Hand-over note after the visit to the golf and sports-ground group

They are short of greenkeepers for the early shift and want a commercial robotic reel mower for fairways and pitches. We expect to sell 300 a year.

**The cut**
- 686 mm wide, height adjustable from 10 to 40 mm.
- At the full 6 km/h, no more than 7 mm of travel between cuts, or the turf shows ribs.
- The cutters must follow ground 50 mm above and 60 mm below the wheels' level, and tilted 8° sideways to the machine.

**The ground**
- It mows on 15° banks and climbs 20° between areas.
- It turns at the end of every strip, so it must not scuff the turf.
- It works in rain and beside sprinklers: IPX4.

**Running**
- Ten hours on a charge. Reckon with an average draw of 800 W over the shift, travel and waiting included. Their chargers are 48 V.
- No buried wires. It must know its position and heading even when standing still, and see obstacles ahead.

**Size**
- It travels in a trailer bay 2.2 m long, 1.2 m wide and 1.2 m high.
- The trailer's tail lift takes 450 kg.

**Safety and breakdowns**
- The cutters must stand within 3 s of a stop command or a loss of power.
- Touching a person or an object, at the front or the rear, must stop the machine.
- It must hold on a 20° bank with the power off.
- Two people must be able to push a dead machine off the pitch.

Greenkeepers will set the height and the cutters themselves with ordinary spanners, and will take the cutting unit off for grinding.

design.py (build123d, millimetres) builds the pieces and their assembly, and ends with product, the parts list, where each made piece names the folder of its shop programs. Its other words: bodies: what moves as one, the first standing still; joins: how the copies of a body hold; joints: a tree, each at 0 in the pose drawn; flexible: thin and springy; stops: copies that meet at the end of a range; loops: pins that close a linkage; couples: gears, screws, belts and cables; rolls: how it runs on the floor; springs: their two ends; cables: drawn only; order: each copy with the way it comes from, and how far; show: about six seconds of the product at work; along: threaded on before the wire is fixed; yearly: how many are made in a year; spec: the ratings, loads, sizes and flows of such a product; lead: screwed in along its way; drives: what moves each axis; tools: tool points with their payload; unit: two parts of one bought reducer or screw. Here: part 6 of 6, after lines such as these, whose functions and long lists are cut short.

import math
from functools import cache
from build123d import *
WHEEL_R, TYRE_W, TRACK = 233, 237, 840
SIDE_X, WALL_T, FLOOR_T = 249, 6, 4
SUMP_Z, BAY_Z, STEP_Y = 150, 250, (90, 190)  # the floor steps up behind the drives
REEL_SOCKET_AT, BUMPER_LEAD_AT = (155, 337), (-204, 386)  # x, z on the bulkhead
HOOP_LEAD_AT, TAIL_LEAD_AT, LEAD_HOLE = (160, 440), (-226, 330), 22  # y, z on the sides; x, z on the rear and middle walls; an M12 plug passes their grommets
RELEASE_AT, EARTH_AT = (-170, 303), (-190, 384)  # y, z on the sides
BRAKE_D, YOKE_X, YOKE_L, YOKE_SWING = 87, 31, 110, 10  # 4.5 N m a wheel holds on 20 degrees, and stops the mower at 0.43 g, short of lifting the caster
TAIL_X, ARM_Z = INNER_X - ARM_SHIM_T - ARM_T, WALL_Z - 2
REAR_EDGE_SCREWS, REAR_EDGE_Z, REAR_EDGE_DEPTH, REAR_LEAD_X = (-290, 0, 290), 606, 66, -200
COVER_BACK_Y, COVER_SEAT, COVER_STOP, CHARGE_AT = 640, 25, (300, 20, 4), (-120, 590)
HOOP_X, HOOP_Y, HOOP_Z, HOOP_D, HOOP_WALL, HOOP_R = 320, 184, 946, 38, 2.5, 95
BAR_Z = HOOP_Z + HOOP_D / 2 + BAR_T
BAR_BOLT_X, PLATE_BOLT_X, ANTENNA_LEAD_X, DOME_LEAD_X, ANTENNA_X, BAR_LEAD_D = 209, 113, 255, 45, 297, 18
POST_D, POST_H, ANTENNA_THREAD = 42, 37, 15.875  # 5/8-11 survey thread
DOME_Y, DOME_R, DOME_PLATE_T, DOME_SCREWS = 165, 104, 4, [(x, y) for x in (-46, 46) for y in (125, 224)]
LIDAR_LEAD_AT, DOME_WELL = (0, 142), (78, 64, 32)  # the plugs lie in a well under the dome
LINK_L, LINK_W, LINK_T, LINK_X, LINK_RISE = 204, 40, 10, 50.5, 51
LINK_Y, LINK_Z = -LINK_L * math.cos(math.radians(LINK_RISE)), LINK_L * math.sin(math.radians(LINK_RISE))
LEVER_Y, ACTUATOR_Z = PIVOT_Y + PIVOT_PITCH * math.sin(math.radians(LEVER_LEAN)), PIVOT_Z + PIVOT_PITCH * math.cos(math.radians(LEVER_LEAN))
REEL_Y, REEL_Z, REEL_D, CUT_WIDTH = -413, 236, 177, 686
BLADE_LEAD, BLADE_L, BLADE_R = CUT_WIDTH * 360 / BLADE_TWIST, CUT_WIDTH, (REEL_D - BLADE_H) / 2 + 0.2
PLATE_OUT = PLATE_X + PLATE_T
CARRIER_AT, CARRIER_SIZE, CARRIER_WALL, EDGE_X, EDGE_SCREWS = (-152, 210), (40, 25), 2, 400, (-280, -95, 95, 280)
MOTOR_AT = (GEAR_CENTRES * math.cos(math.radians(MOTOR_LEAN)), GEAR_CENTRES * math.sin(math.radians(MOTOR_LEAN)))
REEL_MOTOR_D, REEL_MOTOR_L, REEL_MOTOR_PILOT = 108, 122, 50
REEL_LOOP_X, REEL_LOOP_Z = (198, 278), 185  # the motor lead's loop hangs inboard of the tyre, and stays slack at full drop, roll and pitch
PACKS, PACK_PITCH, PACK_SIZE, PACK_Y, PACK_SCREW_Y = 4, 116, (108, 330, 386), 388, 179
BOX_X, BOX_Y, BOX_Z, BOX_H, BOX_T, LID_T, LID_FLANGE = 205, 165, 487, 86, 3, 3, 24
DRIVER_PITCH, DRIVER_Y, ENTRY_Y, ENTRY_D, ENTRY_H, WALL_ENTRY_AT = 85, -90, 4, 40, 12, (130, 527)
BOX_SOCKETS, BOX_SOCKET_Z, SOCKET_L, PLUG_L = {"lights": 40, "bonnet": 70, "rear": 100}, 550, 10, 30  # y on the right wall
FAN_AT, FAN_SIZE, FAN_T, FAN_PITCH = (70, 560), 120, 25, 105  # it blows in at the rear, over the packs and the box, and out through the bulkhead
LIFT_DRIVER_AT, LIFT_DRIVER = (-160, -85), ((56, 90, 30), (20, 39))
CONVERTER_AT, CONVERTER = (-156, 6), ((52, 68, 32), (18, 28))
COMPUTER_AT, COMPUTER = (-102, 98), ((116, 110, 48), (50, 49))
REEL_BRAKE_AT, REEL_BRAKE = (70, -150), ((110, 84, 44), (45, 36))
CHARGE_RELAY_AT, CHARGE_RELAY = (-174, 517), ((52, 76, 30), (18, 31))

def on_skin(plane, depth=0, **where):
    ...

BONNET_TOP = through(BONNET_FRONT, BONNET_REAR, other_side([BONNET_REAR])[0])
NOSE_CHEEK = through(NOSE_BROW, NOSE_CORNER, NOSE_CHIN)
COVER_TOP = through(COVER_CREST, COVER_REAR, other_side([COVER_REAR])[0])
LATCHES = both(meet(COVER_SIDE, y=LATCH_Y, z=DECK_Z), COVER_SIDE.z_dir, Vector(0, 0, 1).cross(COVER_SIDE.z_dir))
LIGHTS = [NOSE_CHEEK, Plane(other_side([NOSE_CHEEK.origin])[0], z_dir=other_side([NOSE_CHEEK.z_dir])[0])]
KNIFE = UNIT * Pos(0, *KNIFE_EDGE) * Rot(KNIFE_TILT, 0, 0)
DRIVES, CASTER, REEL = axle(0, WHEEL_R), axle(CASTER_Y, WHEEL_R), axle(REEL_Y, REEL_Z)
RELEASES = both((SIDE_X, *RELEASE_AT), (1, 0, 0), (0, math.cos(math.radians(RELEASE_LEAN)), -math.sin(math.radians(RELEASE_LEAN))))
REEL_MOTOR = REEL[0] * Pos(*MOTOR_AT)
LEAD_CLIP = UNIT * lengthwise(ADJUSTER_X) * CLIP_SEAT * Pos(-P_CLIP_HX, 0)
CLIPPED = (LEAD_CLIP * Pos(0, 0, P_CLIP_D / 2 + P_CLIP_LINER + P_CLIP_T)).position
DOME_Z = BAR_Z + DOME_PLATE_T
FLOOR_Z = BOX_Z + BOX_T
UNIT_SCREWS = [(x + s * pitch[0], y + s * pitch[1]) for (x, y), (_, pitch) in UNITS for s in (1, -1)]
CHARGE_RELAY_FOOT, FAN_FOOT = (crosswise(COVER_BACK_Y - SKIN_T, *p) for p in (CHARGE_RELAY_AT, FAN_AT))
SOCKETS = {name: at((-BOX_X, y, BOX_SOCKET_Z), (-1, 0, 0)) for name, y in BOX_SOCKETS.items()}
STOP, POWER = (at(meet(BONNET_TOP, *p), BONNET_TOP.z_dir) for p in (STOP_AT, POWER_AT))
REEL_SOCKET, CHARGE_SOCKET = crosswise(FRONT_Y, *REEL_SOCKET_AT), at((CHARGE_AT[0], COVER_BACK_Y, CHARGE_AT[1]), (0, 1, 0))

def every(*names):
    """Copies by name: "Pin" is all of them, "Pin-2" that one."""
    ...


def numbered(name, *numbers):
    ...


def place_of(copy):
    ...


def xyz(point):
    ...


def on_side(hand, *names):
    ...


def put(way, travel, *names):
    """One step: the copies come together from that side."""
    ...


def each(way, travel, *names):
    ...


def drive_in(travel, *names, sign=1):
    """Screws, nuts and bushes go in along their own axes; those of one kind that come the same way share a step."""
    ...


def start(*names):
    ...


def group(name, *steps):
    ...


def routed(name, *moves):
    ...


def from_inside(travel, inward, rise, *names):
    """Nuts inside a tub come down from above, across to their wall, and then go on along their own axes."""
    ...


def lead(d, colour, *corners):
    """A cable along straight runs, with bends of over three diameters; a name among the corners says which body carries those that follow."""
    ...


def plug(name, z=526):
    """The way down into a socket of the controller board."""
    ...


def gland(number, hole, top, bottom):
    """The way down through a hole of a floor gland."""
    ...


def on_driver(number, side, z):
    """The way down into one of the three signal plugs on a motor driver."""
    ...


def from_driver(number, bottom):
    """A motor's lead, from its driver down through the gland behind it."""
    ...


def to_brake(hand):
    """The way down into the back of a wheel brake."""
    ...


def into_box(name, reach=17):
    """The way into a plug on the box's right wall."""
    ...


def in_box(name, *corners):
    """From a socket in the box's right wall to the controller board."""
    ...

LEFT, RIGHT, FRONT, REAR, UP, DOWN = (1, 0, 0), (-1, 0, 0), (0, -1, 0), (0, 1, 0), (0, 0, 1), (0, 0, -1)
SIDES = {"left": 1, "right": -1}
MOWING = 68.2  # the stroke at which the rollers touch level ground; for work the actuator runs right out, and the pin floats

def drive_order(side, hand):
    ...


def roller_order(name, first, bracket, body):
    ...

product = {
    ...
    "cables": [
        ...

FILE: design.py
        *[lead(4, "purple", *on_driver(k, 1, 557)[::-1], *on_driver(k + 1, -1, 557)) for k in (1, 2)],
        lead(4, "purple", *on_driver(1, -1, 557)[::-1], (-160, DRIVER_Y, 557), (-160, DRIVER_Y, FLOOR_Z + LIFT_DRIVER[0][2])),
        lead(4, "black", *in_box("lights", (-170, 40, BOX_SOCKET_Z), (-60, 60, BOX_SOCKET_Z))),
        lead(4, "black", *in_box("bonnet", (-110, 70, BOX_SOCKET_Z), (-60, 76, 558), (-20, 100, 556))),
        lead(4, "black", *in_box("rear", (-100, 100, BOX_SOCKET_Z), (-40, 156, 560))),
        lead(3, "black", SOCKETS["bonnet"] * Pos(0, 0, -12), (-176, 70, BOX_SOCKET_Z), (-176, 18, 538), (-176, 18, FLOOR_Z + CONVERTER[0][2])),
        lead(4, "green", (*UNIT_SCREWS[13], BOX_Z - 3), (*UNIT_SCREWS[13], 458), (205, -120, 440), (205, *EARTH_AT), (SIDE_X - 16, *EARTH_AT)),
        # motors, brakes and encoders
        lead(11, "orange", *from_driver(1, 430), (-91, 66, 340), (-91, 66, WHEEL_R + 22)),
        lead(11, "orange", *from_driver(2, 436), (91, -66, 436), (91, -66, WHEEL_R + 22)),
        lead(11, "orange", *from_driver(3, 440), (REEL_SOCKET_AT[0], -70, 420), (REEL_SOCKET_AT[0], -135, REEL_SOCKET_AT[1] + 6), REEL_SOCKET * Pos(0, 6, -18)),
        lead(11, "orange", REEL_SOCKET * Pos(0, -6, -18), (REEL_SOCKET_AT[0], -146, REEL_SOCKET_AT[1] - 6), (165, -150, 180), (REEL_BRAKE_AT[0] + REEL_BRAKE[0][0] / 2, -165, 180)),
        lead(11, "black", REEL_SOCKET * Pos(28.8, -38.4, 41), (REEL_LOOP_X[0], -246, 280), (REEL_LOOP_X[0], -246, REEL_LOOP_Z), (REEL_LOOP_X[1], -256, REEL_LOOP_Z),
             "bedbar", *[(x, CLIPPED.Y, CLIPPED.Z) for x in (REEL_LOOP_X[1], PLATE_OUT)], "cutting unit", (508, -287, REEL_Z + MOTOR_AT[1]), REEL_MOTOR * Pos(REEL_MOTOR_D / 2 + 10, 0, 508)),
        lead(5, "grey", *on_driver(1, 0, 562)[::-1], *gland(1, "rear", 562, 455), (-70, 100, 350), (-66, 100, 285), (-12, 70, WHEEL_R), (-12, 22, WHEEL_R)),
        lead(5, "grey", *on_driver(2, 0, 562)[::-1], *gland(2, "rear", 562, 446), (84, 50, 440), (84, 90, 320), (12, 80, 280), (12, 56, WHEEL_R), (12, 22, WHEEL_R)),
        lead(5, "grey", *plug("right brake", 544)[::-1], (30, 24, 544), (-40, 24, 544), *gland(1, "left", 544, 440), (-66, 64, 330), *to_brake(-1)),
        lead(5, "grey", *plug("left brake", 530)[::-1], *gland(3, "rear", 530, 420), (84, 64, 330), *to_brake(1)),
        lead(5, "grey", *plug("reel brake", 520)[::-1], *gland(3, "right", 520, 400), (76, -90, 330), (76, -165, 290), (76, -165, SUMP_Z + FLOOR_T + REEL_BRAKE[0][2])),
        lead(6, "black", (-145, -52, 514), (-125, -24, 522), *gland(1, "right", 522, 455), (-80, 76, 410), "actuator", (-60, 76, ACTUATOR_Z), (-26, 76, ACTUATOR_Z)),
        *[lead(4, "black", f"{side} release", release * Pos(0, 0, -14), "frame", (hand * 205, *RELEASE_AT), (hand * 165, -YOKE_L, WHEEL_R), f"{side} brake lever", (hand * (YOKE_X + 4), -YOKE_L, WHEEL_R)) for (side, hand), release in zip(SIDES.items(), RELEASES)],
        # safety edges, sensors, buttons, lights and fan
        lead(5, "black", "cutting unit", place_of("Edge plug-1") * Pos(0, 0, PLUG_L), *[(BUMPER_LEAD_AT[0], y, z) for y, z in ((-480, REEL_Z + CARRIER_AT[1]), (-440, 398), (-370, 398))],
             "frame", *[(BUMPER_LEAD_AT[0], y, z) for y, z in ((-285, 280), (-238, 280), (-238, BUMPER_LEAD_AT[1]), (-150, BUMPER_LEAD_AT[1]))], (-60, -30, 440), *gland(2, "right", 522, 448)[::-1], *plug("front edge", 522)),
        lead(5, "black", place_of("Edge plug-2") * Pos(0, 0, PLUG_L), (REAR_LEAD_X, 1125, REAR_EDGE_Z), *[(3 - TAIL_X, y, z) for y, z in ((1095, 566), (930, 538), (790, 445), (690, 372))],
             *[(TAIL_LEAD_AT[0] - 5, y, TAIL_LEAD_AT[1]) for y in (620, 150)], (-150, 130, 440), (10, 70, 456), *gland(2, "left", 530, 456)[::-1], *plug("rear edge", 530)),
        *[lead(5, "black", (s * ANTENNA_LEAD_X, HOOP_Y, BAR_Z + POST_H - 2), (s * ANTENNA_LEAD_X, HOOP_Y, HOOP_Z), *[(x, HOOP_Y - 10.5, HOOP_Z) for x in (s * 225, DOME_LEAD_X + s * 40)],
               *[(DOME_LEAD_X + s * 2.6, HOOP_Y - 3, z) for z in (HOOP_Z, DOME_Z + 8)], (DOME_LEAD_X + s * 8, HOOP_Y - 10, DOME_Z + 32)) for s in (1, -1)],
        lead(6, "black", *[(DOME_LEAD_X, HOOP_Y + 3, z) for z in (DOME_Z + 22, HOOP_Z)], (90, HOOP_Y + 10.5, HOOP_Z), (264, HOOP_Y + 10.5, HOOP_Z), (HOOP_X, HOOP_Y, HOOP_Z - 60), (HOOP_X, HOOP_Y, HOOP_LEAD_AT[1]),
             (275, *HOOP_LEAD_AT), (215, *HOOP_LEAD_AT), *gland(3, "left", 552, 450)[::-1], (40, 76, 566), (-80, 89, 566), (-80, 89, FLOOR_Z + COMPUTER[0][2])),
        lead(6, "black", (*LIDAR_LEAD_AT, BAR_Z), (*LIDAR_LEAD_AT, DOME_Z + 28), (LIDAR_LEAD_AT[0], DOME_Y + 6, DOME_Z + 28)),
        lead(5, "black", STOP * Pos(0, 0, -47), STOP * Pos(0, 0, -64), (-60, 50, 590), (-259, 70, 592), *into_box("bonnet")),
        lead(4, "black", POWER * Pos(0, 0, -30), POWER * Pos(0, 0, -47), (-60, 90, 590), (-259, 76, 592), *into_box("bonnet")),
        *[lead(4, "black", back, back - cheek.z_dir * 24, (s * 165, -180, 592), (-200, -60 + 20 * s, 586), (-259, 40 + 3 * s, 588), *into_box("lights"))
          for s, cheek, back in zip((1, -1), LIGHTS, [p.position for p in on_skin(NOSE_CHEEK, 11, x=200, z=570)])],
        lead(5, "black", *into_box("rear")[::-1], (-245, 270, 540), (-245, 620, CHARGE_RELAY_AT[1]), CHARGE_RELAY_FOOT * Pos(-CHARGE_RELAY[0][0] / 2, 0, 18)),
        lead(3, "black", CHARGE_RELAY_FOOT * Pos(CHARGE_RELAY[0][0] / 2, -18, 8), (FAN_AT[0] - FAN_SIZE / 2, COVER_BACK_Y - 10, CHARGE_RELAY_AT[1] - 10)),
    ],
    "order": [
        # chassis and wheel drives
        *start("Chassis floor"), *put(LEFT, 30, "Chassis side-1"), *put(RIGHT, 30, "Chassis side-2"), *put(FRONT, 30, "Bulkhead"), *put(UP, 230, "Middle wall"), *put(FRONT, 30, "Lift lug"),
        *put(FRONT, 25, "Reel socket"), *routed("Reel socket nut-1", (0, 20, 0), (0, 0, 200)), *drive_in(20, "Earth screw"), *drive_in(330, "Reel brake", "Reel brake screw"),
        *[step for hand in (1, -1) for step in put((hand, 0, 0), 20, *on_side(hand, "Release base", "Release lever"))], *from_inside(14, 10, 230, "Release nut", "Earth nut"),
        *group("deck", start("Deck"), drive_in(8, "Deck nut"), put(DOWN, 20, "Socket doubler")), *put(UP, 70, "@deck"), *put(UP, 30, "Hoop socket", "Left hoop well", "Right hoop well", "Nose stay", "Cover back"),
        *put(FRONT, 15, "Lead grommet-1", "Wall grommet", "Rear grommet"), *drive_in(18, "Lead grommet-2", "Lead grommet-3", "Deck grommet"),
        *drive_in(30, "Reel plug", "Charge socket", "Charge socket nut"), *put(FRONT, 20, "Fan frame", "Fan rotor"), *drive_in(15, "Fan screw", "Charge relay", "Relay screw", "Relay nut"),
        *drive_order("left", 1), *drive_order("right", -1),
        # tail and caster
        *group("beam", start("Tail beam"), *[routed(f"Beam nut-{k}", (0, 0, -3), (40 * s, 0, 0)) for k, s in ((1, 1), (2, -1))]),
        *group("tail", start("Tail arm-2"), put(LEFT, 20, "@beam"), put(LEFT, 20, "Tail rail", "Tail tie"), put(UP, 130, "Swivel housing"), put(LEFT, 20, "Tail arm-1"), drive_in(30, "Tie bolt"),
               drive_in(40, "Swivel bearing cup"), put(DOWN, 15, "Swivel seal")),
        *put(REAR, 470, "@tail"), *put(REAR, 340, "Arm shim"), *drive_in(20, "Arm bolt"),
        *group("fork", start("Fork crown"), put(DOWN, 20, "Fork leg"), put(UP, 15, "Swivel stem"), put(UP, 130, "Swivel bearing cone-1")), *put(DOWN, 150, "@fork"),
        *drive_in(55, "Swivel bearing cone-2"), *drive_in(40, "Stem washer", "Stem nut"),
        *group("caster", start("Caster rim", "Caster tyre"), put(LEFT, 210, "Caster axle"), *[put((hand, 0, 0), 70, *on_side(hand, "Caster bearing inner ring", "Caster bearing outer ring")) for hand in (1, -1)], drive_in(50, "Axle spacer")),
        *put(REAR, 500, "@caster"), *put(DOWN, 50, "Axle shim"), *drive_in(40, "Axle keeper", "Axle bolt", "Keeper bolt"),
        *put(UP, 180, "Tail plate"), *drive_in(20, "Tail bolt", "Slope screw"), *put(UP, 40, "Swivel cap"),
        *group("rear bumper", start("Rear bumper"), put(FRONT, 70, "Bumper rib"), put(REAR, 20, "Rear safety edge"), drive_in(15, "Rear edge screw")), *put(REAR, 80, "@rear bumper"), *drive_in(24, "Rear bumper screw", "Rear bumper nut"),
        # lift
        {"put": every("Actuator housing", "Actuator rod"), "path": [[0, 62, 0], [0, 0, 280]]},
        *group("actuator lug", start("Lug base"), put(FRONT, 20, "Actuator lug")), *put(UP, 170, "@actuator lug"), *[step for bolt in every("Lug bolt") for step in routed(bolt, (0, -34, 0), (60, 0, 0), (0, 0, 220))], *[step for nut in every("Lug nut") for step in routed(nut, (0, 40, 0), (PACK_PITCH / 2, 0, 0), (0, 0, 200))], *drive_in(48, "Actuator pin-2", "Actuator nut-2"),
        *group("lower links", start("Link bar"), each(RIGHT, 85, "Lift lever"), put(LEFT, 30, "Lower link-1"), put(RIGHT, 20, "Link web-1"), put(RIGHT, 30, "Lower link-2"), drive_in(15, *numbered("Pivot bush", 5, 6))),
        *put(FRONT, 90, "@lower links"), *routed("Actuator pin-1", (-46, 0, 0), (0, -20, 150)), *drive_in(20, "Actuator nut-1"),
        *group("balance eye", start("Balance eye"), put(REAR, 35, "Balance lock nut")), *routed("@balance eye", (0, -28, 0), (-40, 0, 0), (0, 0, 200)), *drive_in(20, "Balance nut"), *routed("Balance spring-1", (-22, 0, 0), (0, 0, 200)),
        *group("upper links", start("Link web-2"), put(LEFT, 20, "Lift link-1"), put(RIGHT, 20, "Lift link-2"), drive_in(15, "Link boss", *numbered("Pivot bush", 7, 8))),
        *put((0, LINK_Y / LINK_L, LINK_Z / LINK_L), 90, "@upper links"), *drive_in(15, *numbered("Pivot bush", 1, 2, 3, 4)),
        *group("post", start("Lift post"), put(FRONT, 30, "Roll stop"), put(FRONT, 70, "Roll pin"), drive_in(28, "Roll washer", "Roll nut", "Rubber buffer")), *put(FRONT, 70, "@post"),
        *drive_in(38, "Pivot washer", "Pivot screw"), *drive_in(150, "Post shim", "Post bolt"), *drive_in(22, "Post washer", "Post nut"),
        # cutting unit
        *group("knuckle", start("Roll sleeve"), put(DOWN, 30, "Roll cheek"), put(LEFT, 20, "Trunnion-1"), put(RIGHT, 20, "Trunnion-2"), drive_in(25, "Roll bush", "Grease nipple")),
        *group("unit frame", start("Crossbar"), put(UP, 20, "Pitch lug"), put(LEFT, 20, "Bumper arm-1"), put(RIGHT, 20, "Bumper carrier"), put(RIGHT, 20, "Bumper arm-2"), put(LEFT, 20, "Frame foot-1"), put(RIGHT, 20, "Frame foot-2"),
               drive_in(15, "Arm boss", "Pitch bush"), put(UP, 90, "@knuckle"), drive_in(35, "Pitch screw"),
               put(FRONT, 60, "Front safety edge"), drive_in(55, "Front edge screw"), drive_in(145, "Adjuster bolt"), drive_in(120, "Adjuster lock nut", "Spring washer", "Adjuster spring")),
        *group("reel", start("Reel shaft"), each(LEFT, 740, "Reel spider"), [{**step, "lead": BLADE_LEAD, "at": xyz(REEL[0])} for step in each(LEFT, 700, "Reel blade")]),
        *group("bedbar", start("Bedbar"), put(UP, 60, "Bedbar end"), put(KNIFE.y_axis.direction, 40, "Adjuster arm"), drive_in(20, "Bedknife", sign=-1), drive_in(20, "Knife screw")),
        *[step for side, hand in SIDES.items() for step in group(f"{side} plate", start(f"{side.capitalize()} side plate"), drive_in(25, *on_side(hand, "Reel seal", "Bedbar bush", "Case dowel")))],
        *group("reel motor", start("Reel motor", "Reel rotor"), put(RIGHT, 35, "Motor pinion"), drive_in(12, "Pinion screw")),
        *roller_order("front", 1, "Roller bracket", start("Roller core") + each(LEFT, 640, "Rib sleeve")), *roller_order("rear", 3, "Rear bracket", start("Rear roller tube")),
        *group("cutting unit", start("@unit frame"), put(DOWN, 60, "Grass shield"), put(DOWN, 160, "@reel"), put(REAR, 130, "@bedbar"), put(LEFT, 50, "@left plate"), put(RIGHT, 20, "Tie rod"), put(RIGHT, 50, "@right plate"),
               drive_in(48, "Frame dowel", "Frame bolt", "Shield screw", "Tie rod screw", "Bedbar washer", "Bedbar screw", "Adjuster nut", "Preload washer"), drive_in(8, "Shield nut"),
               *[put((hand, 0, 0), 40, *on_side(hand, "Reel bearing inner ring", "Reel bearing outer ring")) for hand in (1, -1)], put(UP, 12, "Reel key"),
               drive_in(45, "Reel gear", "Reel washer", "Reel bolt", "Gear case", "Case screw"), put(LEFT, 45, "@reel motor"), drive_in(85, "Reel motor screw", "Counterweight", "Weight screw"),
               put(LEAD_CLIP.z_axis.direction, 30, "Lead clip band", "Lead clip liner"), drive_in(30, "Lead clip screw"),
               put(DOWN, 70, "@front roller set"), put(DOWN, 70, "@rear roller set"), *[routed(bolt, (-38 * s, 0, 0), (0, y, 0)) for bolt, s, y in zip(every("Clamp bolt"), (1, -1, 1, -1), (-90, -90, 90, 90))],
               drive_in(25, "Clamp washer", "Clamp nut", "Foot bolt"), put(LEFT, 20, "Jack nut-1"), put(RIGHT, 20, "Jack nut-2"), put(UP, 95, "Jack screw")),
        *put(FRONT, 150, "@cutting unit"), *drive_in(18, "Roll cap", "Roll cap screw", "Edge plug-1"), *routed("Edge plug-2", (0, -45, 0), (0, 0, -120)),
        # electronics and covers
        *put(UP, 15, "Rubber mount"),
        *group("electronics", start("Electronics box"), drive_in(8, "Unit nut", "Standoff nut", "Lid nut"), drive_in(20, "Floor gland", "Wall gland", "Heat sink", sign=-1), drive_in(20, "Gland nut", "Box socket", "Box socket nut", "Sink screw"),
               drive_in(100, "Motor driver", "Lift driver", "Converter", "Computer", "Contactor", "Main fuse", "Bus bar", "Unit screw", "Board standoff", "Controller board", "Board screw")),
        *put(UP, 200, "@electronics"), *drive_in(100, "Mount screw"), *drive_in(25, "Lid gasket", "Electronics lid", "Lid screw"), *drive_in(12, "Box plug"),

        *group("nose", start("Nose"), drive_in(8, "Nose nut"), *[put(-cheek.z_dir, 10, f"{side.capitalize()} light") for side, cheek in zip(SIDES, LIGHTS)], drive_in(20, "Light screw", "Light nut")),
        *routed("@nose", (0, -40, 10), (0, 0, 200)), *drive_in(12, "Nose screw"),
        *group("bonnet", start("Bonnet"), put(-BONNET_TOP.z_dir, 20, "Bonnet lip"), put(BONNET_TOP.z_dir, 55, "Stop button", "Stop button head"), drive_in(55, "Power button", "Button nut")),
        *put(UP, 230, "@bonnet"), *drive_in(14, "Bonnet screw", "Bonnet side screw"),
        # hoop and sensors
        *group("hoop", start("Hoop"), put(UP, 45, "Hoop sleeve"), drive_in(10, "Hoop lining")), *put(UP, 230, "@hoop"), *drive_in(12, "Hoop screw"),
        *group("sensor bar", start("Sensor bar"), drive_in(25, "Bar grommet", "Antenna post", "Post screw", "Antenna")), *put(UP, 40, "@sensor bar"),
        *group("dome", start("Dome plate"), put(DOWN, 20, "Lidar body", "Lidar window"), drive_in(14, "Lidar screw", "Dome grommet"), put(UP, 20, "Dome base", "Dome radome", "Dome window"), drive_in(16, "Dome screw")),
        *put(UP, 90, "@dome"), *drive_in(60, "Bar bolt"), *drive_in(18, "Bar nut"),
        # packs, the inner ones first, and their cover
        *[step for k, s in ((2, -1), (3, 1), (1, -1), (4, 1)) for step in routed(f"Battery pack-{k}", (0, 0, 230), (0, 34, 0), (420 * s, 0, 0))], {"put": every("Pack screw"), "path": [[0, 0, 230], [0, 80, 0], [0, 0, 260]]},
        *group("battery cover", start("Battery cover"), put(-COVER_TOP.z_dir, 20, "Cover stop"), drive_in(12, "Keeper nut", "Latch keeper", "Keeper screw")), *put(UP, 230, "@battery cover"),
        *[step for hand, latch in zip((1, -1), LATCHES) for step in put(latch.z_axis.direction, 35, *on_side(hand, "Latch anchor", "Latch strap"))], *drive_in(12, "Anchor screw"),
    ],
    "show": [
        {"move": {"lift": MOWING, "reel": 180}, "seconds": 1.5},
        {"move": {"roll": 250, "swivel": 180, "reel": 720, "front roller": 450, "rear roller": 575}, "seconds": 1, "steady": True},
        {"move": {"roll": 900, "reel": 2160, "front roller": 1610, "rear roller": 2060}, "seconds": 2, "steady": True},
        {"move": {"lift": 0, "reel": 2340}, "seconds": 1.2},
        {"move": {"unit roll": 8}, "seconds": 0.4},
        {"move": {"unit roll": 0, "unit pitch": -3}, "seconds": 0.4},
        {"move": {"unit pitch": 0}, "seconds": 0.3},
    ],
    "spec": {"size": [1077, 1905, 1077], "grams": 364000, "volts": 48, "watts": 800, "run_hours": 10, "ip": 4,  # IPX4; 800 W is the mean draw
             "work": [{"drive": "lift", "by": "motor", "out": "lower links", "travel": 65, "newtons": 130000, "rated": 3000}]},
}
